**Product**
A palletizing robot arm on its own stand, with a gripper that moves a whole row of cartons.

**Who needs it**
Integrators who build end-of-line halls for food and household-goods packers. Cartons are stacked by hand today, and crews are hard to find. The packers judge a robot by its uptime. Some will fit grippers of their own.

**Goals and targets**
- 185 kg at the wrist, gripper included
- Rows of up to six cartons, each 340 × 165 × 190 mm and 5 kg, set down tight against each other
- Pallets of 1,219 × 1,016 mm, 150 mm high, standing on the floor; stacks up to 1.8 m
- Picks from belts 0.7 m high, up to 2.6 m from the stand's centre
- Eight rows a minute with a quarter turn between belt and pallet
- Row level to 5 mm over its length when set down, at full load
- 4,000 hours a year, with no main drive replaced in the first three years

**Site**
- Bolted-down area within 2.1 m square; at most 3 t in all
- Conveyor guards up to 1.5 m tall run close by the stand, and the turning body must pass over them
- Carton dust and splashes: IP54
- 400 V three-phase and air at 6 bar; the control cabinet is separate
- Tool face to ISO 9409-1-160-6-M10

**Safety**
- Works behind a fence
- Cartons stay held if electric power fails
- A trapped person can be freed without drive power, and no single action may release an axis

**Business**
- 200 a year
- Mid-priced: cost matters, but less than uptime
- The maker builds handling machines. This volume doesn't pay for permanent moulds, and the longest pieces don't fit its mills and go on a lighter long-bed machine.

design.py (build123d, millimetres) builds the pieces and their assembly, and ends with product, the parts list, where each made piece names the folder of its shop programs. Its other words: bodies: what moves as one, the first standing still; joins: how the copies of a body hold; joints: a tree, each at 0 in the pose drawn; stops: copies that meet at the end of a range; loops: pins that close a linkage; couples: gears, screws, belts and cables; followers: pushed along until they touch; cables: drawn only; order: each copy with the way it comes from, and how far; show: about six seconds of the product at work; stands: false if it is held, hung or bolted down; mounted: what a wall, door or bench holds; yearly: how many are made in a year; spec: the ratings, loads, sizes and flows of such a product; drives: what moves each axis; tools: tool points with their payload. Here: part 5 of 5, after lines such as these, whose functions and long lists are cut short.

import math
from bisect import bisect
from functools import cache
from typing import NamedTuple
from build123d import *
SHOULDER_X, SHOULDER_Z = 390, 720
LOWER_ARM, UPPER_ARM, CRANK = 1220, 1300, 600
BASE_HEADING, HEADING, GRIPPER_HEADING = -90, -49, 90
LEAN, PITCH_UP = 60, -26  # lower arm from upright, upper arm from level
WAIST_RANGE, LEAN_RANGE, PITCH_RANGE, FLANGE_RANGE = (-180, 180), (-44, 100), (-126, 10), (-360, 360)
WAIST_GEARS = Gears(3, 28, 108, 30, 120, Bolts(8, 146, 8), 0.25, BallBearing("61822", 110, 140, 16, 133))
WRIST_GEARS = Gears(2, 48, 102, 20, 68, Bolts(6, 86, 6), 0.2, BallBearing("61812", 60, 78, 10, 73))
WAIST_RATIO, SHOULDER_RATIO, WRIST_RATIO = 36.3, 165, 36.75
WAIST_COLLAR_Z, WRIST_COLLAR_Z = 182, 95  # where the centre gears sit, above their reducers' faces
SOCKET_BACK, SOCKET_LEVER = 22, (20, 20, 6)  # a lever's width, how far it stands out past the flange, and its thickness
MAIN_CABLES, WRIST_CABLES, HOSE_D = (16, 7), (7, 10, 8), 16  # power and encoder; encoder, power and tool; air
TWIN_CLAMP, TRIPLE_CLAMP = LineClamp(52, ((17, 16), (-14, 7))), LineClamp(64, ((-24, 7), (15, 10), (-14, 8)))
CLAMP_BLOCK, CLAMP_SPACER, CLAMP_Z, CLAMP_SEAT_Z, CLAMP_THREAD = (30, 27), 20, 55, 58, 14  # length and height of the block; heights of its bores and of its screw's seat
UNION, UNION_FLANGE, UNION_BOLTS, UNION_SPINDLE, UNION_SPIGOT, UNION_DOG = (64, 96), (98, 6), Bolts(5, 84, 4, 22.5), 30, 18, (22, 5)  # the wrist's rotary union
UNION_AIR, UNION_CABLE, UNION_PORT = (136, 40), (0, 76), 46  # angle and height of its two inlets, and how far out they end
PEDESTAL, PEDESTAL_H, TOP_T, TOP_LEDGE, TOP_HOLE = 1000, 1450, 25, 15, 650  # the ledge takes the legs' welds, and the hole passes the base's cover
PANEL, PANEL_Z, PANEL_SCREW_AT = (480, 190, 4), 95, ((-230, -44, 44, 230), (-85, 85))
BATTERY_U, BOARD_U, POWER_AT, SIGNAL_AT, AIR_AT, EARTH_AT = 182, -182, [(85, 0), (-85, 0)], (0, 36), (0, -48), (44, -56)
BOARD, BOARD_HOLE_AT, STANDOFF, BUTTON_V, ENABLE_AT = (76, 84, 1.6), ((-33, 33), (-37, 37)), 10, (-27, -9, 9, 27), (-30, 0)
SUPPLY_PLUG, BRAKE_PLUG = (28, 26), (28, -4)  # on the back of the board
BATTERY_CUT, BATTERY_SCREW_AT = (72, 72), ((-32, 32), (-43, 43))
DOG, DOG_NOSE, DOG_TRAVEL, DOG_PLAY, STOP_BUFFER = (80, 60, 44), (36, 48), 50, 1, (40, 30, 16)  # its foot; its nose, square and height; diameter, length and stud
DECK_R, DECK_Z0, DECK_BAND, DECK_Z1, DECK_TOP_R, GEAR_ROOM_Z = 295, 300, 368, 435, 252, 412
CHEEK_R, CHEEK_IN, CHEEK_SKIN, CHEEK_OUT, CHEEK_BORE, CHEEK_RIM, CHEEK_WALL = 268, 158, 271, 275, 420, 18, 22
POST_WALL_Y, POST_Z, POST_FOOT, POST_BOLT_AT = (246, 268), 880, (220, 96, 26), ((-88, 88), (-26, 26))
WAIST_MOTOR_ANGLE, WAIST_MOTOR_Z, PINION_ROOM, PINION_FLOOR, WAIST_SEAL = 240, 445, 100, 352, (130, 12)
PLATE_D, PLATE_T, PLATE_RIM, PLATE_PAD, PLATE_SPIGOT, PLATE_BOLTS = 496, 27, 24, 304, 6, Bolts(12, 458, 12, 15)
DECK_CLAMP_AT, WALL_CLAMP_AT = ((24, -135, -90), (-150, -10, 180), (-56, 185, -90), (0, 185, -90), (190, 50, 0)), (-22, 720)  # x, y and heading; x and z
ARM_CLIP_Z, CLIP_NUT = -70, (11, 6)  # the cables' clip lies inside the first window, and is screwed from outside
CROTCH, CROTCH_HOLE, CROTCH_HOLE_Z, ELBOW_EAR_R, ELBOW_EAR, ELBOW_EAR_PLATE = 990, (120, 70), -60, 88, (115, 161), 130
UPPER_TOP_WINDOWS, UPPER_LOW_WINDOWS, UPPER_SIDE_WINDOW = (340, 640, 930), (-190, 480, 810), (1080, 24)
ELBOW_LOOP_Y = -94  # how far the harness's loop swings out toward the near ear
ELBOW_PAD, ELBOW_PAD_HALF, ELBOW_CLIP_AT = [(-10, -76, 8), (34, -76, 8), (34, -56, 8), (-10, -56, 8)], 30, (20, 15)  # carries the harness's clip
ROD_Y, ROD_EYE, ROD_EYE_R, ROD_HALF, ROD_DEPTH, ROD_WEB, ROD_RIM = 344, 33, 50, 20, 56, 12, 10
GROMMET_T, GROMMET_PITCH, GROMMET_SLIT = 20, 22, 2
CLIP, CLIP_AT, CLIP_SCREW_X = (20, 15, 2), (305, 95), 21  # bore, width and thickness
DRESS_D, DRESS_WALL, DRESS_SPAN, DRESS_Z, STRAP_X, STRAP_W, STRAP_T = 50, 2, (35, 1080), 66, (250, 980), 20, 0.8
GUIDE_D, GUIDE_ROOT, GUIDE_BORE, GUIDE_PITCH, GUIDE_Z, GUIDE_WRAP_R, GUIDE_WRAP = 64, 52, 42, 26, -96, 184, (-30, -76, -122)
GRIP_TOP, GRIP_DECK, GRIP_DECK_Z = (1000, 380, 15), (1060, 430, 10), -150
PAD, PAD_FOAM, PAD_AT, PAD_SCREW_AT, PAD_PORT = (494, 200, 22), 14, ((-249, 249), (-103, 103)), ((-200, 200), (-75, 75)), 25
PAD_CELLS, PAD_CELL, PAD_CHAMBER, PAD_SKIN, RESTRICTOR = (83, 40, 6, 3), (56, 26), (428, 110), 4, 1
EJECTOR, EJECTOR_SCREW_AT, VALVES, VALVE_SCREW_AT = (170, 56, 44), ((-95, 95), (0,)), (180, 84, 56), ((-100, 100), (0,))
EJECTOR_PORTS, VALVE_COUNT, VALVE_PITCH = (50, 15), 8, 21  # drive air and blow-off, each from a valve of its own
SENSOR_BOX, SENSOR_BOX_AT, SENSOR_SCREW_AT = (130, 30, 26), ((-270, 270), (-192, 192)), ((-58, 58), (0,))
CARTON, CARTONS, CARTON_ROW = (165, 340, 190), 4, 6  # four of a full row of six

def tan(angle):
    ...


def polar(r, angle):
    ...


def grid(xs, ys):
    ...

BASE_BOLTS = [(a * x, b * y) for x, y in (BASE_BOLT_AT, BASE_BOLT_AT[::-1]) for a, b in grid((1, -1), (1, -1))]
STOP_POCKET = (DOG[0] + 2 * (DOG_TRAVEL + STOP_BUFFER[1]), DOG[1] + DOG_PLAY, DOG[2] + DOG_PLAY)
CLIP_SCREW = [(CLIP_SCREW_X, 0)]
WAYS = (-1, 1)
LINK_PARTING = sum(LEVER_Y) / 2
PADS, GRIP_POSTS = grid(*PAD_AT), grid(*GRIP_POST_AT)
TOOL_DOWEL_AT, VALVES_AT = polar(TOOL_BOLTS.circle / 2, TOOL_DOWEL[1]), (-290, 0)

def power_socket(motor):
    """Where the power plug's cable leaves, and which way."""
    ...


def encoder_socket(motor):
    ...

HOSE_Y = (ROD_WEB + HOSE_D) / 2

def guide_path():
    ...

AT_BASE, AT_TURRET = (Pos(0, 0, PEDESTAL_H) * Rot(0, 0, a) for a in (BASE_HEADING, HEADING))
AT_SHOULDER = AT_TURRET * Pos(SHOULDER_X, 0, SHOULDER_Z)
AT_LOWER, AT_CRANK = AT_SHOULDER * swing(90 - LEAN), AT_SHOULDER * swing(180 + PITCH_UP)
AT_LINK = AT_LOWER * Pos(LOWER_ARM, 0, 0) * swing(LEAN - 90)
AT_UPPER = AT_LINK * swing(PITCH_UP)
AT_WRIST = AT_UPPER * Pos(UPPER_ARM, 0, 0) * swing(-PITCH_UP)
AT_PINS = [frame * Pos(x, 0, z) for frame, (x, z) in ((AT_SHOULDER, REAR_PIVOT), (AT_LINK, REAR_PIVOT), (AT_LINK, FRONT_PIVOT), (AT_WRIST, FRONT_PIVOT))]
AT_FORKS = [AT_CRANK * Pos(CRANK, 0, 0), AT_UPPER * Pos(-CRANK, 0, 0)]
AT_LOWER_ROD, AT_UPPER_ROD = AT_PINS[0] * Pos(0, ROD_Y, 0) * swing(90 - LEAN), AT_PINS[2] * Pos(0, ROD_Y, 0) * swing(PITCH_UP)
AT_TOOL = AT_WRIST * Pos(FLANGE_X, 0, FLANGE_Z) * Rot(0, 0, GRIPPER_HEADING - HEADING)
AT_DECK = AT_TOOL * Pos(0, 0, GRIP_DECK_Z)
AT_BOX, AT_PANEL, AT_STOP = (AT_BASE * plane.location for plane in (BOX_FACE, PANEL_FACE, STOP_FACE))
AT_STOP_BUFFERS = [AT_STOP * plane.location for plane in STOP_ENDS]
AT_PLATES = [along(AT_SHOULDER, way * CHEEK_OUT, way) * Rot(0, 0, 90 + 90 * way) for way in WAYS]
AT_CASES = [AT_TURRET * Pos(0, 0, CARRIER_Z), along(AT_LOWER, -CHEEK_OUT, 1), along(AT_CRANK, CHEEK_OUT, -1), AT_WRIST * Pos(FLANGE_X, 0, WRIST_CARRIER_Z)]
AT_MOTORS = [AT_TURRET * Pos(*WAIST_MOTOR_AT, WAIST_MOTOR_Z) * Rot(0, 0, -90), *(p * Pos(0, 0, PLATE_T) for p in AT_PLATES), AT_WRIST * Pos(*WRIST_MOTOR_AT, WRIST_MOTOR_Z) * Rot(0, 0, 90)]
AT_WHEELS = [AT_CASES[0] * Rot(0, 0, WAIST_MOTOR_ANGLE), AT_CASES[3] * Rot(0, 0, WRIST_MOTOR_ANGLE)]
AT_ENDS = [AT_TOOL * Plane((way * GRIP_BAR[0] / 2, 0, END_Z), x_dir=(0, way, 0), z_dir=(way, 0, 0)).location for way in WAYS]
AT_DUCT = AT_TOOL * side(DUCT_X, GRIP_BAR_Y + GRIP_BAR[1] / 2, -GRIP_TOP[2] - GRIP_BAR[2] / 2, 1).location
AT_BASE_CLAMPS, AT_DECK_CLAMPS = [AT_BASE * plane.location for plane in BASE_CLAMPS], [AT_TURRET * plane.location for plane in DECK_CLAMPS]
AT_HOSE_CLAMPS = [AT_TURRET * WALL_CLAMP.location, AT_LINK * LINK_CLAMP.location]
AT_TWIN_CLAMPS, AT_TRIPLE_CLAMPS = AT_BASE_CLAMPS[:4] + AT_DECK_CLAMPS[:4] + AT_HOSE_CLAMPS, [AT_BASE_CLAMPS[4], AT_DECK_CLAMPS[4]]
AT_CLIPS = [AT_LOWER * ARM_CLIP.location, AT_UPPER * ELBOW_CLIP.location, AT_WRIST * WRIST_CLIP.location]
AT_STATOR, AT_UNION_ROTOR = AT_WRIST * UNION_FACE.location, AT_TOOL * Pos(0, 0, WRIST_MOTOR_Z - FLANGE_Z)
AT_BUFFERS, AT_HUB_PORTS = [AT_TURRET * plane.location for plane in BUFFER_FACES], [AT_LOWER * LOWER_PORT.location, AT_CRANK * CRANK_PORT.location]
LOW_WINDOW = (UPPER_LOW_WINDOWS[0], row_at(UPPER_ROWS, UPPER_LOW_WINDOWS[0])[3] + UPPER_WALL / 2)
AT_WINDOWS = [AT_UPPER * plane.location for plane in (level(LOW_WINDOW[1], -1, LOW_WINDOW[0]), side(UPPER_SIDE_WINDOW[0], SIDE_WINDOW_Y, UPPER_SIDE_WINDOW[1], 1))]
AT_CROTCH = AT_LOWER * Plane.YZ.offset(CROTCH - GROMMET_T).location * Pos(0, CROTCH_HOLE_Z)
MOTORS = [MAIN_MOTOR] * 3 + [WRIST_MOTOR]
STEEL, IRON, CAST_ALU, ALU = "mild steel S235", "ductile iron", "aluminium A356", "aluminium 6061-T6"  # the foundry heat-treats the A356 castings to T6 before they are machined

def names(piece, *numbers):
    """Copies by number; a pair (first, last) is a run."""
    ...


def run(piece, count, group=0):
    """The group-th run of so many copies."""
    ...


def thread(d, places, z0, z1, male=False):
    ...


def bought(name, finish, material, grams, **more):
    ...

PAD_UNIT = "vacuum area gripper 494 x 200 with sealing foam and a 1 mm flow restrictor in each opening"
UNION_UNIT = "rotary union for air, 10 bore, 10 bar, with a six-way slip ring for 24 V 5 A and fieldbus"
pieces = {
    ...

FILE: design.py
    # Each grease room has a nipple at either end: at waist and wrist below the reducer and above the gears, at the shoulder on the motor plate and on the arm's hub,
    # behind the spur gears. One is taken out while the other is fed, and lets the old grease out.
    "Grease nipple": bought("grease nipple DIN 71412 M10", "zinc steel", "free-cutting steel 11SMnPb30", 9, threads=thread(10, [(0, 0)], 0, -8, True)),
    "Buffer": bought("polyurethane stop block 96 x 40 x 35, 95 Shore A, on a steel back", "black rubber", "TPU", 330),
    "Stop buffer": bought("round polyurethane buffer 40 x 30, 95 Shore A, on a steel back with stud M10", "black rubber", "TPU", 80, threads=thread(10, [(0, 0)], 0, -STOP_BUFFER[2], True)),
    "Twin clamp": bought("twin line clamp after DIN 3015-3, 16 and 7, with rubber inserts, on a spacer", "black plastic", "PA6", 70),
    "Triple clamp": bought("multiple line clamp, 7, 8 and 10, with rubber inserts, on a spacer", "black plastic", "PA6", 85),
    "Union stator": bought(UNION_UNIT, "aluminium", ALU, 850), "Union rotor": bought(UNION_UNIT, "steel", "stainless steel 304", 550),
    "Waist bush": bought("ribbed push-in end bush for 100 x 5 tube", "black rubber", "rubber EPDM", 30),
    "Hose strap": bought("cable tie, 10 wide", "black plastic", "PA6", 4, flexible=True),
    "Tube bush": bought("ribbed push-in end bush for 50 x 2 tube", "black rubber", "rubber EPDM", 18),
    "Cable clip": bought("cushioned P-clip DIN 3016, 20 x 15", "zinc steel", STEEL, 16),
    "Arm clip": bought("cushioned P-clip DIN 3016, 20 x 15, with captive nut M6", "zinc steel", STEEL, 19, threads=thread(6, CLIP_SCREW, CLIP[2], CLIP[2] + CLIP_NUT[1])),
    "Shelf spacer": bought("plain spacer 14 x 6.6 x 35", "aluminium", ALU, 11),
    "Strap": bought("worm-drive band clamp, 20 wide", "black paint", "stainless steel 304", 65, flexible=True),
    "Cable guide": bought("ribbed three-axis cable chain 64 with end brackets", "black plastic", "PA6", 1500),
    "Wiring duct": bought("slotted wiring duct 28 x 40", "black plastic", "PVC", 90),
    "Suction pad": bought(PAD_UNIT, "aluminium", ALU, 3000, threads=thread(8, grid(*PAD_SCREW_AT), 0, -16)),
    "Suction foam": bought(PAD_UNIT, "black foam", "foam", 200),
    "Ejector": bought("multi-stage vacuum ejector 6 bar, 600 l/min, with non-return valve, blow-off port behind it, and 24 V vacuum switch", "#3c3c3c paint", ALU, 900),
    "Valve island": bought("fieldbus valve island, 24 V 12 W, with 4 normally open valves for the ejectors and 4 normally closed ones for blow-off, 300 l/min each", "#c8c8c8 plastic", "PA6-GF30", 1300),
    "Sensor box": bought("M12 sensor distribution box, 4 ports, 24 V", "#e0c020 plastic", "PBT-GF30", 150),
    "Carton": bought("filled carton 165 x 340 x 190", "#c49464 paint", "card", 5000, prop=True),
}


def point(frame, at=(0, 0, 0)):
    return [round(c, 4) for c in (frame * Pos(*at)).position]


def direction(frame, way):
    return [round(c, 8) for c in (frame * Pos(*way)).position - frame.position]


X, Y, Z = (1, 0, 0), (0, 1, 0), (0, 0, 1)
PREFIX = ["Waist", "Shoulder", "Shoulder", "Wrist"]


def reducer_part(k, part, count=1):
    return run(f"{PREFIX[k]} {part}", count, k == 2)


def case_side(k):
    return reducer_part(k, "case") + reducer_part(k, "main bearing", 2)


def carrier_side(k):
    return reducer_part(k, "carrier") + reducer_part(k, "disc", 2) + reducer_part(k, "crankshaft", 3)


def motor_part(k, part, count=1):
    return run(f"{'Wrist' if k == 3 else 'Main'} motor {part}", count, k % 3)


def motor_fixed(k):
    return [n for part in ("frame", "stator", "brake", "encoder", "cap") for n in motor_part(k, part)] + motor_part(k, "bearing", 2)


def rod_pin(k):
    """The pin of a levelling lever, with all that is clamped to it."""
    plates = [1, 2, None, 3][k]
    inner = names("End plate", plates) + names("End screw", plates) if plates else ["Link cap-1", "Link cap screw-1"]
    return names("Rod pin", k + 1) + inner + names("Rod shim", k + 1) + names("End plate", k + 4) + names("End screw", k + 4) + run("Rod cone", 2, k)


def fork_pin(k):
    return [n for piece in ("Fork pin", "Fork shim", "Fork sleeve", "Fork screw") for n in names(piece, k + 1)] + run("Fork flange screw", 4, k) + run("Fork cone", 2, k)


def rod_eyes(k):
    return run("Rod cup", 4, k) + run("Rod seal", 2, k) + run("Rod cover", 2, k)


GRIPPER = {"Gripper top": 1, "Gripper spigot": 1, "Gripper dowel": 1, "Gripper screw": 6, "Gripper bar": 2, "Bar screw": 12, "Gripper end": 2, "End plate screw": 8, "Wiring duct": 1,
           "Duct screw": 2, "Gripper post": 8, "Post top screw": 8, "Gripper deck": 1, "Deck screw": 8, "Suction pad": 4, "Suction foam": 4, "Pad screw": 16, "Ejector": 4,
           "Port ring": 8, "Valve island": 1, "Ejector screw": 10, "Sensor box": 4, "Sensor box screw": 8, "Carton": CARTONS}
bodies = {
    "frame": ["Floor plate-1"],
    "turret": ["Turret-1", "Waist seal-1", "Rod post-1", *case_side(0), *run("Waist case screw", 16), *carrier_side(1), *carrier_side(2),
               *motor_fixed(0), *motor_fixed(1), *motor_fixed(2), *run("Main motor screw", 12), *run("Motor plate", 2), *run("Plate screw", 24), *run("Shoulder carrier screw", 32),
               *run("Shoulder dowel", 2), *names("Grease nipple", 1, 3, 4), *run("Buffer", 4), *run("Buffer screw", 8), "Waist outer ring-1", *run("Post dowel", 2), *run("Post screw", 4), *rod_pin(0),
               "Waist case ring-1", *run("Shoulder ring", 2), *run("Motor ring", 3), *names("Twin clamp", (5, 9)), "Triple clamp-2", *names("Clamp screw", (5, 9), 12)],
    "stop dog": ["Stop dog-1"],
    "waist gear": ["Waist centre shaft-1", "Waist inner ring-1", "Waist gear-1", *run("Waist gear screw", 8)],
    "waist rotor": ["Main motor rotor-1", "Waist pinion-1", "End plate-8", "End screw-8"],
    "shoulder rotor": ["Main motor rotor-2", "Input gear-1", "Input gear screw-1"],
    "crank rotor": ["Main motor rotor-3", "Input gear-2", "Input gear screw-2"],
    "lower arm": ["Lower arm-1", *case_side(1), *run("Shoulder case screw", 16), "Elbow shaft-1", "Pivot sleeve-1", *run("Sleeve screw", 3), "Pivot cap-1", *run("Cap screw", 3),
                  "Shaft plate-1", *run("Shaft plate screw", 3), *names("Arm cone", 1, 2, 5, 6), *names("Shaft shim", 1, 3), "Elbow grommet-1",
                  *run("Shaft flange screw", 6), "Arm clip-1", "Arm clip screw-1", "Shoulder case ring-1", "Grease nipple-5"],
    "crank": ["Crank-1", *case_side(2), *run("Shoulder case screw", 16, 1), *fork_pin(0), "Shoulder case ring-2", "Grease nipple-6"],
    "rear rod": ["Rear rod-1", *run("Fork cup", 4), *run("Fork seal", 4)],
    "upper arm": ["Upper arm-1", *run("Arm cup", 4), *run("Arm seal", 4), *fork_pin(1), *run("Arm grommet", 2), "Cable clip-1", "Clip screw-1"],
    "elbow link": ["Elbow link-1", *names("Arm cup", 5, 6), "Arm seal-5", "Link cover-1", *rod_pin(1), *rod_pin(2), "Twin clamp-10", "Clamp screw-10"],
    "lower rod": ["Lower rod-1", *rod_eyes(0), *run("Hose strap", 3)],
    "upper rod": ["Upper rod-1", *rod_eyes(1), "Dress tube-1", *run("Tube bush", 2), *run("Saddle", 2), *run("Strap", 2)],
    "wrist": ["Wrist body-1", "Wrist shaft-1", "Pivot sleeve-2", *run("Sleeve screw", 3, 1), *names("Pivot cap", 2, 3), *names("Cap screw", (4, 9)), *names("Arm cone", 3, 4), *rod_pin(3),
              *case_side(3), *run("Wrist case screw", 12), "Rod seal-5", *motor_fixed(3), *run("Wrist motor screw", 4), "Grease nipple-7", "Cable guide-1", *run("Guide screw", 2),
              "Guide shelf-1", *run("Shelf spacer", 4), *run("Shelf screw", 4), "Wrist outer ring-1",
              "Shaft shim-2", "Wrist case ring-1", "Motor ring-4", "Cable clip-2", "Clip screw-2", *run("Shaft flange screw", 6, 1), "Union stator-1", *run("Union screw", 4)],
    "wrist gear": ["Wrist centre shaft-1", "Wrist inner ring-1", "Wrist gear-1", *run("Wrist gear screw", 6)],
    "wrist rotor": ["Wrist motor rotor-1", "Wrist pinion-1", "Pinion washer-1", "Pinion screw-1"],
    "tool": ["Tool flange-1", "Wrist tube-1", "Wrist tube ring-1", "Flange dowel-1", *run("Flange screw", 12), *carrier_side(3), "Union rotor-1", "Grease nipple-8", "Grease ring-2",
             *(n for piece, count in GRIPPER.items() for n in run(piece, count))],
}


def hinge(name, on, moves, frame, axis=Y, at=(0, 0, 0), **more):
    return {"name": name, "type": "hinge", "on": on, "moves": moves, "at": point(frame, at), "axis": direction(frame, axis), **more}


def from_pose(limits, pose):
    return [limit - pose for limit in limits]


IN_ROD = (0, ROD_Y, 0)
BROADSIDE = 90 + HEADING - GRIPPER_HEADING
joints = [
    hinge("waist", "frame", "turret", AT_CASES[0], Z, range=from_pose(WAIST_RANGE, HEADING - BASE_HEADING)),
    hinge("shoulder", "turret", "lower arm", AT_SHOULDER, range=from_pose(LEAN_RANGE, LEAN), after={"crank": 1, "flange": BROADSIDE}),
    hinge("crank", "turret", "crank", AT_SHOULDER, (0, -1, 0), range=from_pose(PITCH_RANGE, PITCH_UP), after={"shoulder": 4, "flange": BROADSIDE}),
    hinge("flange", "wrist", "tool", AT_TOOL, Z, range=from_pose(FLANGE_RANGE, 0)),
    hinge("elbow", "lower arm", "upper arm", AT_LINK), hinge("wrist pivot", "upper arm", "wrist", AT_WRIST),
    hinge("link pivot", "lower arm", "elbow link", AT_LINK, at=(0, LINK_PARTING, 0)), hinge("crank pin", "crank", "rear rod", AT_FORKS[0]),
    hinge("post pin", "turret", "lower rod", AT_PINS[0], at=IN_ROD), hinge("link pin", "elbow link", "upper rod", AT_PINS[2], at=IN_ROD),
    hinge("waist gear", "turret", "waist gear", AT_WHEELS[0], Z, (0, 0, WAIST_COLLAR_Z)), hinge("waist rotor", "turret", "waist rotor", AT_MOTORS[0], Z),
    hinge("shoulder rotor", "turret", "shoulder rotor", AT_SHOULDER, at=(0, -CHEEK_OUT - PLATE_T, 0)),
    hinge("crank rotor", "turret", "crank rotor", AT_SHOULDER, (0, -1, 0), (0, CHEEK_OUT + PLATE_T, 0)),
    hinge("wrist gear", "wrist", "wrist gear", AT_WHEELS[1], Z, (0, 0, WRIST_COLLAR_Z)), hinge("wrist rotor", "wrist", "wrist rotor", AT_MOTORS[3], Z),
    {"name": "stop dog", "type": "slide", "on": "frame", "moves": "stop dog", "at": point(AT_STOP_BUFFERS[0], (0, 0, STOP_POCKET[0] / 2)), "axis": direction(AT_STOP, X),
     "range": [-DOG_TRAVEL, DOG_TRAVEL]},
]
stops = [{"joint": "stop dog", "at": way * DOG_TRAVEL, "between": ["Stop dog-1", buffer]} for way, buffer in zip(WAYS, run("Stop buffer", 2))]
followers = [{"joint": "stop dog", "between": ["Stop dog-1", "Turret-1"], "pushed": True}]
loops = [{"between": pair, "at": point(frame, at), "axis": direction(frame, Y)}
         for pair, frame, at in ((["rear rod", "upper arm"], AT_FORKS[1], (0, 0, 0)), (["lower rod", "elbow link"], AT_PINS[1], IN_ROD), (["upper rod", "wrist"], AT_PINS[3], IN_ROD))]
couples = [
    {"follows": "waist gear", "drive": "waist", "ratio": -WAIST_RATIO, "between": ["Waist centre shaft-1", "Waist carrier-1"], "unit": True},
    {"follows": "waist rotor", "drive": "waist gear", "ratio": -WAIST_GEARS.wheel / WAIST_GEARS.pinion, "between": ["Waist pinion-1", "Waist gear-1"]},
    {"follows": "shoulder rotor", "drive": "shoulder", "ratio": -SHOULDER_RATIO, "between": ["Input gear-1", "Shoulder case-1"], "unit": True},
    {"follows": "crank rotor", "drive": "crank", "ratio": -SHOULDER_RATIO, "between": ["Input gear-2", "Shoulder case-2"], "unit": True},
    {"follows": "wrist gear", "drive": "flange", "ratio": WRIST_RATIO, "between": ["Wrist centre shaft-1", "Wrist carrier-1"], "unit": True},
    {"follows": "wrist rotor", "drive": "wrist gear", "ratio": -WRIST_GEARS.wheel / WRIST_GEARS.pinion, "between": ["Wrist pinion-1", "Wrist gear-1"]},
]
# Ratings are the lower of the reducer's and of motor x ratio x 0.85. With 185 kg on the flange, holding takes up to 5.2 kN m at the shoulder and 2.9 at the crank,
# and full speed in 0.3 s takes 4.5 and 3.6 more; each of their brakes holds 10.7. At full speed the motors turn 3850 rpm against 326 V of their own,
# and give 9.8 kN m at the joint for the short time of a stroke; a pallet's cycle averages 3 kW.
# The waist carries 1830 kg m2 at 2.4 m and 3140 at full reach. The controller holds its ramps to the rated 4.9 kN m: 0.9 and 1.6 s to full speed, or 1.5 and 2 s for a swing of
# 90 degrees. That gives the reducer 9000 to 12000 hours of motion, and asks under 40 N m rms of the motor in a cycle of 6 s. The peak is kept for emergency stops.
# At full reach the rear rod's pull also tilts each shoulder reducer, whose bearings are rated 15 kN m; the controller shares the acceleration out to keep within that.
drives = [{"joint": joint, "by": motor_part(k, "stator") + motor_part(k, "rotor"), "rated": rated, "peak": peak, "speed": speed, "brake": True}
          for k, (joint, rated, peak, speed) in enumerate((("waist", 4900, 12250, 140), ("shoulder", 7000, 17500, 140), ("crank", 7000, 17500, 140), ("flange", 790, 2300, 305)))]

# Seams are MIG fillet welds all round, with a throat of 8 on the legs' ends, of 10 on the top rails' ends and of 5 along them, and of 4 on the low rails.
welds = [[f"Leg-{k}", other, "weld"] for k in range(1, 5) for other in (f"Foot-{k}", "Top plate-1")]
welds += [[f"{rail}-{k + 1}", f"Leg-{leg}", "weld"] for rail in ("Low rail", "Top rail") for k, legs in enumerate(((1, 3), (3, 4), (4, 2), (2, 1))) for leg in legs]
welds += [[rail, "Top plate-1", "weld"] for rail in run("Top rail", 4)]
BASE_PINS, STOP_PINS = ["Base dowel-1", "Base diamond pin-1"], ["Stop dowel-1", "Stop diamond pin-1"]
pressed = {
    "Top plate-1": BASE_PINS, "Base-1": ["Waist dowel-1", "Waist bush-1", *STOP_PINS], "Waist tube-1": ["Waist bush-2"],
    "Waist centre shaft-1": ["Waist inner ring-1"], "Wrist centre shaft-1": ["Wrist inner ring-1"],
    "Turret-1": ["Waist seal-1", *run("Post dowel", 2)], "Connector plate-1": [*run("Standoff", 4), "Earth stud-1"],
    "Motor plate-1": ["Shoulder dowel-1"], "Motor plate-2": ["Shoulder dowel-2"], "Lower arm-1": ["Elbow grommet-1"],
    "Upper arm-1": run("Arm cup", 4) + run("Arm seal", 4) + run("Arm grommet", 2),
    "Elbow link-1": [*names("Arm cup", 5, 6), "Arm seal-5", "Link cover-1"], "Rear rod-1": run("Fork cup", 4) + run("Fork seal", 4), "Lower rod-1": rod_eyes(0), "Upper rod-1": rod_eyes(1),
    "Dress tube-1": run("Tube bush", 2), "Wrist body-1": ["Rod seal-5"], "Tool flange-1": ["Flange dowel-1", "Wrist tube-1"], "Gripper top-1": ["Gripper spigot-1", "Gripper dowel-1"],
}
joins = welds + [[piece, host, "press"] for host, group in pressed.items() for piece in group]
joins += [[strap, other, "clamp"] for strap in run("Strap", 2) for other in ("Upper rod-1", "Dress tube-1")]
joins += [[strap, "Lower rod-1", "tie"] for strap in run("Hose strap", 3)]


def put(what, frame, way, travel):
    return {"put": what if isinstance(what, list) else [what], "from": direction(frame, way), "travel": travel}


def group(name, *steps):
    return {"group": name, "steps": list(steps)}


def first(what):
    return {"put": what if isinstance(what, list) else [what]}


WORLD, UP, DOWN, NEAR, FAR = Pos(), Z, (0, 0, -1), (0, -1, 0), Y


def fit_bearing(prefix, number, frame, way):
    return put(names(f"{prefix} cup", number) + names(f"{prefix} cone", number), frame, way, 50)


def fit_eye(prefix, number, frame, way, seal=None):
    return [fit_bearing(prefix, number, frame, way), put(f"{prefix} seal-{seal or number}", frame, way, 20)]


def fit_shoulder(k, way):
    """A reducer goes in through the cheek, then its plate, then its motor."""
    frame, n = AT_SHOULDER, k - 1
    return [group(f"reducer {k}", first(case_side(k) + carrier_side(k)), put(f"Shoulder case ring-{k}", AT_CASES[k], UP, 40)),
            put(f"@reducer {k}", frame, way, 200), put(run("Shoulder case screw", 16, n), frame, way, 200), put(f"Shoulder ring-{k}", frame, way, 20),
            group(f"plate {k}", first(f"Motor plate-{k}"), put(f"Shoulder dowel-{k}", AT_PLATES[n], DOWN, 30)), put(f"@plate {k}", frame, way, 40),
            put(run("Plate screw", 12, n), frame, way, 60), put(run("Shoulder carrier screw", 16, n), frame, way, 70), put(f"Grease nipple-{k + 2}", frame, way, 20),
            put(f"Grease nipple-{k + 4}", AT_HUB_PORTS[n], UP, 20),
            group(f"motor {k}", first(motor_fixed(k) + motor_part(k, "rotor")), put(f"Input gear-{k}", AT_MOTORS[k], DOWN, 90), put(f"Input gear screw-{k}", AT_MOTORS[k], DOWN, 130),
                  put(f"Motor ring-{k + 1}", AT_MOTORS[k], DOWN, 190)),
            put(f"@motor {k}", frame, way, 200), put(motor_part(k, "screw", 4), frame, way, 260)]


def fit_fork(k):
    return [put(f"Fork pin-{k}", AT_LINK, FAR, 140), put(run("Fork flange screw", 4, k - 1), AT_LINK, FAR, 30), put(f"Fork shim-{k}", AT_LINK, NEAR, 40),
            put(f"Fork sleeve-{k}", AT_LINK, NEAR, 70), put(f"Fork screw-{k}", AT_LINK, NEAR, 70)]


def fit_clip(k):
    return [put(f"Cable clip-{k}", AT_CLIPS[k], UP, 20), put(f"Clip screw-{k}", AT_CLIPS[k], UP, 30)]


def fit_clamps(frame, twins, triple=None):
    """Line clamps by number; the triple clamps' screws are numbered after the twins'."""
    triples = [triple] if triple else []
    return [put(names("Twin clamp", twins) + names("Triple clamp", *triples), frame, UP, 20),
            put(names("Clamp screw", twins, *(len(AT_TWIN_CLAMPS) + k for k in triples)), frame, UP, 75)]


def fit_pin(k):
    pin, plate, screw = rod_pin(k)[:3]
    return [put(pin, AT_LINK, FAR, 90), put(plate, AT_LINK, NEAR, 20), put(screw, AT_LINK, NEAR, 50)]


def fit_rod(k, rod):
    """All four cups are pressed in on the bench; the rod then goes onto its two pins."""
    inner = [step for eye in (2 * k + 1, 2 * k + 2) for step in fit_eye("Rod", 2 * eye - 1, AT_LINK, NEAR, eye)]
    ends = (2 * k + 4, 2 * k + 5)
    return [group(rod, first(f"{rod}-1"), *(fit_bearing("Rod", 4 * k + n, AT_LINK, FAR) for n in (2, 4)), *inner), put(f"@{rod}", AT_LINK, FAR, 80),
            put(run("Rod shim", 2, k), AT_LINK, FAR, 20), put(names("End plate", *ends), AT_LINK, FAR, 20), put(names("End screw", *ends), AT_LINK, FAR, 40), put(run("Rod cover", 2, k), AT_LINK, FAR, 20)]


order = [
    first("Floor plate-1"), put(run("Anchor", 8), WORLD, UP, 40),
    group("pedestal", first("Top plate-1"), put(run("Leg", 4), WORLD, DOWN, 30), put(run("Top rail", 4), WORLD, DOWN, 1400), put(run("Low rail", 4), WORLD, DOWN, 250),
          put(run("Foot", 4), WORLD, DOWN, 30)),
    put("@pedestal", WORLD, UP, 60), put(run("Foot screw", 16), WORLD, UP, 50), put(BASE_PINS, WORLD, UP, 40), put(run("Level pad", 4), WORLD, UP, 40),
    group("waist reducer", first([*case_side(0), *carrier_side(0), "Waist centre shaft-1"]), put("Waist gear-1", WORLD, UP, 40), put(run("Waist gear screw", 8), WORLD, UP, 50),
          put(["Waist inner ring-1", "Waist outer ring-1"], WORLD, UP, 30), put("Waist case ring-1", WORLD, UP, 110), put(["Waist tube ring-1", "Grease ring-1"], WORLD, DOWN, 10)),
    group("turret", first("Turret-1"), put(run("Post dowel", 2), WORLD, UP, 20), put("@waist reducer", WORLD, DOWN, 130), put(run("Waist case screw", 16), WORLD, DOWN, 160)),
    group("waist stop", first("Stop block-1"), *({"put": [buffer], "path": [direction(frame, (0, 0, 20)), [0, 0, 60]]} for buffer, frame in zip(run("Stop buffer", 2), AT_STOP_BUFFERS)),
          put("Stop dog-1", WORLD, UP, 60), put("Stop cover-1", WORLD, UP, 60), put(run("Stop cover screw", 8), WORLD, UP, 40)),
    group("robot", first("Base-1"), put(STOP_PINS, WORLD, UP, 30), put("@waist stop", WORLD, UP, 40), put(run("Stop screw", 4), WORLD, UP, 60),
          put("Waist tube-1", WORLD, UP, 30), put("Waist dowel-1", WORLD, UP, 30), put("@turret", WORLD, UP, 300),
          put(run("Waist carrier screw", 16), WORLD, DOWN, 220), put("Waist seal-1", WORLD, UP, 20), put("Waist bush-2", WORLD, UP, 20),
          put(["Waist bush-1", "Grease nipple-2"], WORLD, DOWN, 20), *fit_clamps(AT_BASE_CLAMPS[0], (1, 4), 1)),
    put("@robot", WORLD, UP, 40),
    *({"put": [screw], "path": [[0, 0, 75], direction(AT_BASE, (*at, 0))]} for screw, at in zip(run("Base screw", 8), BASE_BOLTS)),
    group("panel", first("Connector plate-1"), put([*run("Standoff", 4), "Earth stud-1"], AT_PANEL, UP, 20), put("Earth washer-1", AT_PANEL, DOWN, 20), put("Earth nut-1", AT_PANEL, DOWN, 20),
          put("Brake board-1", AT_PANEL, DOWN, 20), put(run("Board screw", 4), AT_PANEL, DOWN, 20),
          put("Air inlet-1", AT_PANEL, UP, 40), put("Inlet nut-1", AT_PANEL, DOWN, 40),
          put([*run("Power socket", 2), "Signal socket-1", "Battery box-1"], AT_PANEL, UP, 80), put(run("Socket screw", 16), AT_PANEL, UP, 40),
          put("Button membrane-1", AT_PANEL, UP, 20), put("Button guard-1", AT_PANEL, UP, 20), put(run("Guard screw", 2), AT_PANEL, UP, 20)),
    put("Connector box-1", AT_PANEL, UP, 30), put(run("Box screw", 6), AT_PANEL, UP, 110), put("@panel", AT_PANEL, UP, 80), put(run("Panel screw", 8), AT_PANEL, UP, 30),
    *({"put": what, "path": [[0, 0, -250], [0, -PEDESTAL, 0]]} for what in (["Cover ring-1"], ["Base cover-1"], run("Cover screw", 12))), put("Grease nipple-1", WORLD, UP, 20),
    *(step for k, frame in enumerate(AT_BUFFERS) for step in (put(f"Buffer-{k + 1}", frame, UP, 20), put(run("Buffer screw", 2, k), frame, UP, 60))),
    *fit_clamps(WORLD, (5, 6), 2), {"put": names("Twin clamp", 7, 8), "path": [[0, 0, 120], direction(AT_TURRET, (0, -60, 0)), [0, 0, 500]]}, put(names("Clamp screw", 7, 8), WORLD, UP, 75),
    *fit_clamps(AT_HOSE_CLAMPS[0], 9),
    group("motor 0", first(motor_fixed(0) + motor_part(0, "rotor")), put("Waist pinion-1", WORLD, DOWN, 80), put("End plate-8", WORLD, DOWN, 20), put("End screw-8", WORLD, DOWN, 40),
          put("Motor ring-1", WORLD, DOWN, 100)),
    put("@motor 0", WORLD, UP, 110), put(motor_part(0, "screw", 4), WORLD, UP, 260),
    # Crank and lower arm each hang in the crane's sling until their own reducer is screwed on.
    put("Crank-1", WORLD, UP, 600), *fit_shoulder(2, FAR),
    group("lower arm", first("Lower arm-1"), put("Elbow grommet-1", AT_CROTCH, UP, 40)), put("@lower arm", WORLD, UP, 600), *fit_shoulder(1, NEAR),
    {"put": ["Arm clip-1"], "path": [direction(AT_LOWER, (0, -72, 0)), direction(AT_LOWER, (0, 0, -180))]}, put("Arm clip screw-1", AT_LOWER, FAR, 30),
    group("upper arm", first("Upper arm-1"), *(step for n in range(1, 5) for step in fit_eye("Arm", n, AT_LINK, FAR if n % 2 == 0 else NEAR)),
          *(put(grommet, frame, UP, 40) for grommet, frame in zip(run("Arm grommet", 2), AT_WINDOWS)), *fit_clip(1)),
    put("@upper arm", AT_LOWER, X, 300), put("Elbow shaft-1", AT_LINK, FAR, 330), put(run("Shaft flange screw", 6), AT_LINK, FAR, 30),
    put("Shaft shim-1", AT_LINK, NEAR, 40), put("Pivot sleeve-1", AT_LINK, NEAR, 80), put(run("Sleeve screw", 3), AT_LINK, NEAR, 50),
    put("Pivot cap-1", AT_LINK, NEAR, 20), put(run("Cap screw", 3), AT_LINK, NEAR, 30),
    group("rear rod", first("Rear rod-1"), *(step for n in range(1, 5) for step in fit_eye("Fork", n, AT_LINK, FAR if n % 2 == 0 else NEAR))),
    put("@rear rod", AT_CRANK, X, 150), *fit_fork(1), *fit_fork(2),
    group("post", first("Rod post-1"), *fit_pin(0)), put("@post", WORLD, UP, 30), put(run("Post screw", 4), WORLD, UP, 50),
    group("wrist reducer", first([*case_side(3), *carrier_side(3), "Wrist centre shaft-1"]), put("Wrist gear-1", WORLD, UP, 30), put(run("Wrist gear screw", 6), WORLD, UP, 40),
          put(["Wrist inner ring-1", "Wrist outer ring-1"], WORLD, UP, 20), put("Wrist case ring-1", WORLD, UP, 80), put(["Wrist tube ring-1", "Grease ring-2"], WORLD, DOWN, 10)),
    group("motor 3", first(motor_fixed(3) + motor_part(3, "rotor")), put("Wrist pinion-1", WORLD, DOWN, 60), put("Pinion washer-1", WORLD, DOWN, 30), put("Pinion screw-1", WORLD, DOWN, 50),
          put("Motor ring-4", WORLD, DOWN, 80)),
    group("flange", first("Tool flange-1"), put("Flange dowel-1", WORLD, UP, 20), put("Wrist tube-1", WORLD, UP, 20), put("Grease nipple-8", WORLD, DOWN, 30)),
    group("wrist", first("Wrist body-1"), put("@wrist reducer", WORLD, DOWN, 90), put(run("Wrist case screw", 12), WORLD, DOWN, 80), put("@flange", WORLD, DOWN, 170),
          put(run("Flange screw", 12), WORLD, DOWN, 50), put("Rod seal-5", WORLD, UP, 20), put("Grease nipple-7", WORLD, UP, 20), put("@motor 3", WORLD, UP, 80),
          put(motor_part(3, "screw", 4), WORLD, UP, 190), put(["Union stator-1", "Union rotor-1"], WORLD, UP, 40), put(run("Union screw", 4), WORLD, UP, 25), *fit_clip(2), *fit_pin(3)),
    put("@wrist", AT_WRIST, X, 200), put("Wrist shaft-1", AT_LINK, FAR, 250), put(run("Shaft flange screw", 6, 1), AT_LINK, FAR, 30),
    put("Shaft shim-2", AT_LINK, NEAR, 40), put("Pivot sleeve-2", AT_LINK, NEAR, 80), put(run("Sleeve screw", 3, 1), AT_LINK, NEAR, 50),
    put("Pivot cap-2", AT_LINK, NEAR, 20), put(run("Cap screw", 3, 1), AT_LINK, NEAR, 30), put("Pivot cap-3", AT_LINK, FAR, 20), put(run("Cap screw", 3, 2), AT_LINK, FAR, 30),
    group("link", first("Elbow link-1"), fit_bearing("Arm", 6, AT_LINK, FAR), *fit_eye("Arm", 5, AT_LINK, NEAR), *fit_pin(1), *fit_pin(2), *fit_clamps(AT_HOSE_CLAMPS[1], 10)),
    put("@link", AT_LINK, FAR, 120),
    put("Shaft shim-3", AT_LINK, FAR, 30), put("Shaft plate-1", AT_LINK, FAR, 30), put(run("Shaft plate screw", 3), AT_LINK, FAR, 50), put("Link cover-1", AT_LINK, FAR, 20),
    *fit_rod(0, "Lower rod"), *fit_rod(1, "Upper rod"),
    group("dress tube", first("Dress tube-1"), *(put(bush, AT_UPPER_ROD, (way, 0, 0), 25) for bush, way in zip(run("Tube bush", 2), WAYS))),
    put(run("Saddle", 2), AT_UPPER_ROD, UP, 30), put("@dress tube", AT_UPPER_ROD, UP, 40),
    {"put": run("Strap", 2) + run("Hose strap", 3), "in_place": "wound"},  # opened, laid round and drawn tight
    {"put": ["Cable guide-1"], "in_place": "wound"},  # a jointed chain that is bent into place
    put(run("Guide screw", 2), WORLD, UP, 30), put(run("Shelf spacer", 4), WORLD, DOWN, 40), put("Guide shelf-1", WORLD, DOWN, 40), put(run("Shelf screw", 4), WORLD, DOWN, 70),
    group("gripper frame", first("Gripper top-1"), put(["Gripper spigot-1", "Gripper dowel-1"], WORLD, UP, 30), put(run("Gripper bar", 2), WORLD, DOWN, 20), put(run("Bar screw", 12), WORLD, UP, 40),
          *(step for k in (0, 1) for step in (put(f"Gripper end-{k + 1}", AT_ENDS[k], UP, 30), put(run("End plate screw", 4, k), AT_ENDS[k], UP, 40))),
          put("Wiring duct-1", AT_DUCT, UP, 30), put(run("Duct screw", 2), AT_DUCT, UP, 40)),
    put("@gripper frame", WORLD, DOWN, 30), put(run("Gripper screw", 6), WORLD, DOWN, 50),
    *(group(f"pad {k}", first([f"Suction pad-{k}", f"Suction foam-{k}"]), put(f"Port ring-{k}", WORLD, UP, 10)) for k in range(1, 5)),
    *(group(f"ejector {k}", first(f"Ejector-{k}"), put(f"Port ring-{k + 4}", WORLD, DOWN, 10)) for k in range(1, 5)),
    group("gripper deck", first("Gripper deck-1"), put(run("Gripper post", 8), WORLD, UP, 20), put(run("Deck screw", 8), WORLD, DOWN, 40),
          *(put(f"@pad {k}", WORLD, DOWN, 20) for k in range(1, 5)), put(run("Pad screw", 16), WORLD, UP, 30), *(put(f"@ejector {k}", WORLD, UP, 30) for k in range(1, 5)),
          put(["Valve island-1", *run("Sensor box", 4)], WORLD, UP, 30), put(run("Ejector screw", 10) + run("Sensor box screw", 8), WORLD, UP, 60)),
    put("@gripper deck", WORLD, DOWN, 60), *({"put": run("Post top screw", 4, k), "path": [[0, 0, 45], direction(AT_TOOL, (way * 400, 0, 0))]} for k, way in enumerate(WAYS)),
    put(run("Carton", CARTONS), WORLD, DOWN, 30),
]


def cable(d, finish, *legs):
    """A cable round corners, bent to 3.4 diameters. A leg is (body, frame, corners); it hangs free round those of a leg without a body."""
    corners = [(body, Vector(point(frame, p))) for body, frame, places in legs for p in places]
    ways = [(b - a).normalized() for (_, a), (_, b) in zip(corners, corners[1:])]
    through = [(*corners[0], ways[0])]
    for (body, corner), before, after in zip(corners[1:], ways, ways[1:]):
        reach = 3.4 * d * tan(before.get_angle(after) / 2)
        through += [(body, corner - before * reach, before), (body, corner + after * reach, after)] if reach > 1 else [(body, corner, before)]
    through.append((*corners[-1], ways[-1]))
    return {"d": d, "finish": finish, "through": [[body, [round(c, 2) for c in at], [round(c, 4) for c in way]] for body, at, way in through if body]}

def in_clamp(body, frame, clamp, d, before=-25, after=25):
    """Through that bore of a line clamp, between corners so far along it."""
    y = next(y for y, bore in clamp.bores if bore == d)
    return body, frame, [(before, y, CLAMP_Z), (after, y, CLAMP_Z)]


def through_waist(k, d, start, angle, r=28, back=SOCKET_BACK, over=(0, 0)):
    """From the back of the connector plate through the k-th clamp of the base, up the waist tube, and out through the k-th clamp of the deck; between the two it twists.
    over is how far it bends above its neighbours, below and on top."""
    clamp, way = TRIPLE_CLAMP if k == 4 else TWIN_CLAMP, -1 if k in (2, 3) else 1
    (x, y), z = polar(r, angle + HEADING - BASE_HEADING), PANEL[2] - back
    reach = 15 + 2 * d
    return [("frame", AT_PANEL, [(*start, z), (*start, z - 3 * d)]), in_clamp("frame", AT_BASE_CLAMPS[k], clamp, d, -reach - d / 2, reach),
            ("frame", AT_BASE, [(x, y, 74 - x + over[0])]), ("turret", AT_TURRET, [(*polar(r, angle), WAIST_MOTOR_Z - 20), (*polar(r, angle), HARNESS_Z + over[1])]),
            in_clamp("turret", AT_DECK_CLAMPS[k], clamp, d, -25 * way, 28 if k == 4 else 16 * way)]


def at_signal(u, v):
    return SIGNAL_AT[0] + u, SIGNAL_AT[1] + v


def to_plug(body, k, socket, lead):
    at, way = socket(MOTORS[k])
    return body, AT_MOTORS[k], [tuple(Vector(at) + Vector(way) * lead), at]


def on_turret(*places):
    return "turret", AT_TURRET, places


def in_clip(body, k, place, before, after):
    x, z = place[0], CLIP[2] + CLIP[0] / 2 + place[1]
    return body, AT_CLIPS[k], [(x, before, z), (x, after, z)]


def to_wrist(k, place):
    """Into the lower arm's hub, up both arms and through the wrist's clip; k sets the cables side by side, and place is the cable's own in the clips.
    It is gripped on each side of each joint: it twists along the shoulder's axis, and flexes in a free loop at the elbow and at the wrist.
    The elbow's loop lies in the fork, and is long enough for the folded and the stretched arm"""
    gap, hole, (side_x, side_z) = k * GROMMET_PITCH / 2, k * GROMMET_PITCH, UPPER_SIDE_WINDOW
    return [on_turret((300, 83, 478 - gap), (SHOULDER_X - 30 + gap, 83, 478 - gap), (SHOULDER_X + gap, 83, SHOULDER_Z - 110)), (None, AT_SHOULDER, [(gap, 83, 0)]),
            ("lower arm", AT_SHOULDER, [(gap, gap - 10, 0)]), in_clip("lower arm", 0, place, -40, 40), ("lower arm", AT_LOWER, [(820, hole, CROTCH_HOLE_Z), (CROTCH + 24, hole, CROTCH_HOLE_Z)]),
            ("lower arm", AT_LOWER, [(CROTCH + 70, ELBOW_LOOP_Y + gap, CROTCH_HOLE_Z + 3 * gap)]),
            in_clip("upper arm", 1, place, ELBOW_LOOP_Y - ELBOW_CLIP_AT[1] - gap, 48 + gap), ("upper arm", AT_UPPER, [(-100, 55 + gap, -96), (LOW_WINDOW[0] + hole, 0, -60 - gap), (LOW_WINDOW[0] + hole, 0, 140 - gap), (0, -gap, 165),
                                                                                    (280, -gap, 165), (700, -gap, 88), (side_x + hole, -gap, side_z), (side_x + hole, 125 - gap, side_z)]),
            (None, AT_UPPER, [(UPPER_ARM - 120, 240 - gap, 20 + gap)]), ("wrist", AT_WRIST, [(130, 170, 14 + gap)]), in_clip("wrist", 2, place, 75, -35)]


def to_union(inlet, lead):
    return "wrist", AT_STATOR, [(*polar(r, inlet[0]), inlet[1]) for r in (UNION_PORT + lead, UNION_PORT)]


def from_union(d, y, height):
    """From the union's rotor down the hollow wrist to the valve island; all of it turns with the tool."""
    return cable(d, BLACK_RUBBER, ("tool", AT_UNION_ROTOR, [(0, y, -UNION_SPIGOT)]), ("tool", AT_DECK, [(0, y, height), (VALVES_AT[0] + VALVES[0] / 2, y, height)]))


def behind_panel(d, finish, *corners):
    """A lead in the connector box that ends on the back of a socket."""
    return cable(d, finish, ("frame", AT_PANEL, [*corners, (*corners[-1][:2], PANEL[2] - SOCKET_BACK)]))


def from_board(d, plug, *corners):
    u, v = BOARD_U + plug[0], plug[1]
    return behind_panel(d, BLACK_RUBBER, (u, v, BOARD_BACK - 8), (u, v, corners[0][2]), *corners)


def in_guide():
    path = guide_path()
    return [["wrist", point(AT_WRIST, tuple(path @ (k / 16))), direction(AT_WRIST, tuple(path % (k / 16)))] for k in range(17)]


def air_hose():
    """The air supply: outside the levelling rods, through dress tube and guide, and on round the wrist to the rotary union.
    It slides in the dress tube's bushes, so the loop at the elbow link takes up what the wrist's end gives back.
    At each end of the lower rod it loops round the outside of the eye, with slack for the shoulder's whole range"""
    x = WALL_CLAMP_AT[0] - TWIN_CLAMP.bores[0][0]
    along_arm = cable(HOSE_D, BLACK_RUBBER, *through_waist(2, HOSE_D, AIR_AT, 0, r=0, back=26), on_turret((x, POST_WALL_Y[1] + CLAMP_Z, HARNESS_Z)),
                      in_clamp("turret", AT_HOSE_CLAMPS[0], TWIN_CLAMP, HOSE_D, 25, -45), ("turret", AT_PINS[0], [(-70, ROD_Y + 80, 10)]),
                      ("lower rod", AT_LOWER_ROD, [(150, 60, 0), (250, HOSE_Y, 0), (LOWER_ARM - 250, HOSE_Y, 0), (LOWER_ARM - 150, 60, 0), (LOWER_ARM + 80, 70, 30)]),
                      in_clamp("elbow link", AT_HOSE_CLAMPS[1], TWIN_CLAMP, HOSE_D, -100), (None, AT_HOSE_CLAMPS[1], [(160, TWIN_CLAMP.bores[0][0], CLAMP_Z)]),
                      ("upper rod", AT_UPPER_ROD, [(DRESS_SPAN[0] - 140, 0, DRESS_Z), (DRESS_SPAN[0], 0, DRESS_Z), (DRESS_SPAN[1], 0, DRESS_Z)]))
    path = guide_path()
    round_wrist = [tuple(path @ 1), tuple(path @ 1 + path % 1 * 70), (80, 50, GUIDE_Z), (120, 130, GUIDE_Z)]
    to_inlet = cable(HOSE_D, BLACK_RUBBER, ("wrist", AT_WRIST, round_wrist), to_union(UNION_AIR, 141))
    return {**along_arm, "through": along_arm["through"] + in_guide() + to_inlet["through"][1:]}


def gripper_lines(x, y):
    """One suction zone's hoses for drive air and blow-off, its vacuum switch lead and its trunk cable, on the deck."""
    sx, sy, island = math.copysign(1, x), math.copysign(1, y), VALVES_AT[0]
    box_x, box_y, top = sx * SENSOR_BOX_AT[0][1], sy * SENSOR_BOX_AT[1][1], SENSOR_BOX[2] + 14
    valves = [(island + VALVE_PITCH * (2 * sx + sy / 2 + k), sy * 20) for k in WAYS]
    return [*(cable(8, "#3c64b4 rubber", ("tool", AT_DECK, [(*valve, VALVES[2]), (*valve, z), (x + port, y, z), (x + port, y, EJECTOR[2] + 12)]))
              for valve, port, z in zip(valves, EJECTOR_PORTS, (118, 98))),
            cable(5, YELLOW_RUBBER, ("tool", AT_DECK, [(x + sx * 70, y + sy * EJECTOR[1] / 2, 24), (x + sx * 70, box_y - sy * 38, 24), (box_x + sx * 36, box_y - sy * 38, 68),
                                                       (box_x + sx * 36, box_y, 68), (box_x + sx * 36, box_y, top)])),
            cable(5, YELLOW_RUBBER, ("tool", AT_DECK, [(box_x - sx * 36, box_y, top), (box_x - sx * 36, box_y, 66), (sx * 70, box_y, 40), (sx * 70, sy * (44 - 12 * sx), 16), (-150, sy * (28 - 8 * sx), 16),
                                                       (island + VALVES[0] / 2, sy * (28 - 8 * sx), 16)]))]


BLACK_RUBBER, YELLOW_RUBBER, HARNESS_Z, BOARD_BACK = "black rubber", "#e0c020 rubber", DECK_Z1 + CLAMP_Z, -STANDOFF - BOARD[2]
# The controller stands in a cabinet of its own; all rails come from it, fused there, to the connector plate, and its two-channel stop circuit cuts the first two.
# The robot has no guards of its own: it works behind the cell's fence, whose gates are in that circuit.
#   Motor rail, 400 V three-phase, one servo amplifier an axis: waist, shoulder and crank 36 A (93 A peak) on 4 x 6 mm2, flange 8.6 A (25 A peak) on 4 x 1.5 mm2.
#     The first power socket's six 100 A contacts feed shoulder and waist, the second one's crank and flange.
#   Earth, from the power sockets to each motor's frame on the fourth core, and to the stud of the connector plate, which lies on bare metal of box and base.
#   Brake rail, 24 V, 1.2 A a brake, one relay output an axis, a pair in each power cable; four of each power socket's 16 A contacts.
#     A stop first brakes by the motors; when the relay opens, the board's 48 V suppressor quenches the coil, so the brake closes without delay.
#   Service rail, 24 V 5 A, plugged in at the signal socket (2 contacts) only to free the arm by hand; each of the brake board's four buttons feeds it
#     to one of the same pairs, but only while the enabling button is held. Lower arm and crank have no counterweight, and are slung first.
#   Encoder rail, 5 V 0.3 A and a serial pair an axis, at the signal socket (16 contacts); the battery box adds 6 V behind it, on a pair of its own, to keep the counts.
#   Tool rail, 24 V 2 A with fieldbus, from the signal socket (4 contacts) over the slip ring to the valve island, and through it to the four vacuum switches.
#   Air, 6 bar, from the air inlet through the rotary union to the valve island. Each zone has two valves. One drives its ejector and stays open without power; the other
#     is shut without power, and blows 300 l/min into the pad behind the non-return valve, which clears its 1 l of vacuum in 0.1 s. The arm lifts when the vacuum switch has let go.
# The lines through the waist are robot cable and hose rated for 360 degrees of twist a metre; 0.75 m lie between their clamps, which makes 240.
(POWER_D, ENCODER_D), (FIRST_U, _), (SECOND_U, _), EARTH_RUBBER = MAIN_CABLES, *POWER_AT, "#78b428 rubber"
cables = [
    cable(POWER_D, BLACK_RUBBER, *through_waist(0, POWER_D, (FIRST_U, 0), 300), on_turret((41, -345, HARNESS_Z)), to_plug("turret", 1, power_socket, 125)),
    cable(ENCODER_D, BLACK_RUBBER, *through_waist(0, ENCODER_D, at_signal(10, 2), 232), on_turret((10, -370, HARNESS_Z), (SHOULDER_X, -370, 570)), to_plug("turret", 1, encoder_socket, 40)),
    cable(POWER_D, BLACK_RUBBER, *through_waist(1, POWER_D, (FIRST_U, -24), 200), on_turret((-228, -27, HARNESS_Z)), to_plug("turret", 0, power_socket, 123)),
    cable(ENCODER_D, BLACK_RUBBER, *through_waist(1, ENCODER_D, at_signal(8, -16), 165), on_turret((-255, 4, HARNESS_Z), (-250, -177, 520)), to_plug("turret", 0, encoder_socket, 52)),
    cable(POWER_D, BLACK_RUBBER, *through_waist(3, POWER_D, (SECOND_U, -24), 80), on_turret((17, 345, HARNESS_Z)), to_plug("turret", 2, power_socket, 125)),
    cable(ENCODER_D, BLACK_RUBBER, *through_waist(3, ENCODER_D, at_signal(-4, -12), 135, over=(25, 24)), on_turret((-14, 370, HARNESS_Z), (SHOULDER_X, 370, 570)), to_plug("turret", 2, encoder_socket, 40)),
    cable(WRIST_CABLES[1], BLACK_RUBBER, *through_waist(4, WRIST_CABLES[1], (SECOND_U, 0), 40), *to_wrist(0, (4.5, 0)), ("wrist", AT_WRIST, [(365, -40, 46)]),
          to_plug("wrist", 3, power_socket, 54)),
    cable(WRIST_CABLES[0], BLACK_RUBBER, *through_waist(4, WRIST_CABLES[0], at_signal(-12, -1), 345, over=(-25, 0)), *to_wrist(-1, (-3.6, 3.2)),
          ("wrist", AT_WRIST, [(316, -10, 42), (290, -66, 42), (180, -66, 42), (185, -110, 130), (205, -110, 220), (270, -125, 290), (360, -140, 290), (415, -148, 240)]),
          to_plug("wrist", 3, encoder_socket, 50)),
    cable(WRIST_CABLES[2], BLACK_RUBBER, *through_waist(4, WRIST_CABLES[2], at_signal(0, 2), 12), *to_wrist(1, (-3.2, -4.7)), ("wrist", AT_WRIST, [(316, 20, 22), (362, 0, 44)]), to_union(UNION_CABLE, 56)),
    air_hose(), from_union(HOSE_D, 0, 22), from_union(WRIST_CABLES[2], -12.5, 27),
    *(line for x, y in PADS for line in gripper_lines(x, y)),
    from_board(5, (BRAKE_PLUG[0], BRAKE_PLUG[1] - 7), (SECOND_U - 9, 42, -46)), from_board(5, (BRAKE_PLUG[0], BRAKE_PLUG[1] + 7), (-110, 64, -60), (50, 64, -60), (FIRST_U, 42, -60)),
    from_board(4, SUPPLY_PLUG, (-140, 60, -42), (-50, 60, -42), (*at_signal(-9, 16), -42)),
    behind_panel(4, "red rubber", (BATTERY_U - BATTERY_CUT[0] / 2, 20, -44), (124, 20, -44), (104, 60, -44), (50, 60, -44), (*at_signal(9, 16), -44)),
    behind_panel(5, EARTH_RUBBER, (*EARTH_AT, -11), (*EARTH_AT, -42), (FIRST_U, -49, -42)),
    behind_panel(5, EARTH_RUBBER, (SECOND_U, -49, PANEL[2] - SOCKET_BACK), (SECOND_U, -49, -56), (-40, -66, -56), (50, -66, -56), (FIRST_U + 10, -49, -56)),
]
product = {
    "name": "Four-axis palletizing robot, 185 kg, on a pedestal, with vacuum row gripper",
    "yearly": 200,
    "pieces": pieces, "bodies": bodies, "joins": joins, "joints": joints, "loops": loops, "couples": couples, "stops": stops, "followers": followers, "drives": drives,
    "order": order, "cables": cables,
    "tools": [{"on": "Tool flange-1", "at": point(AT_TOOL), "payload_kg": 185}],
    "stands": False, "mounted": ["Floor plate-1", *run("Anchor", 8)],
    "show": [{"move": {"shoulder": -30, "crank": 20}, "seconds": 1}, {"move": {"waist": -55, "flange": 90}, "seconds": 1.4},
             {"move": {"shoulder": 0, "crank": -50}, "seconds": 1.3}, {"move": {"shoulder": -55, "crank": 5}, "seconds": 1.3},
             {"move": {"waist": 0, "flange": 0, "shoulder": 0, "crank": 0}, "seconds": 1.5}],
    "spec": {"grams": 2530000, "flows": [{"of": "air", "bar": 0.5, "bore": RESTRICTOR, "out": point(AT_DECK, (*PADS[0], 10)),
                                          "in": point(AT_DECK, (PADS[0][0] + PAD_CELLS[0] / 2, PADS[0][1], -GRIP_DECK[2] - PAD[2] - 4))}]},
}
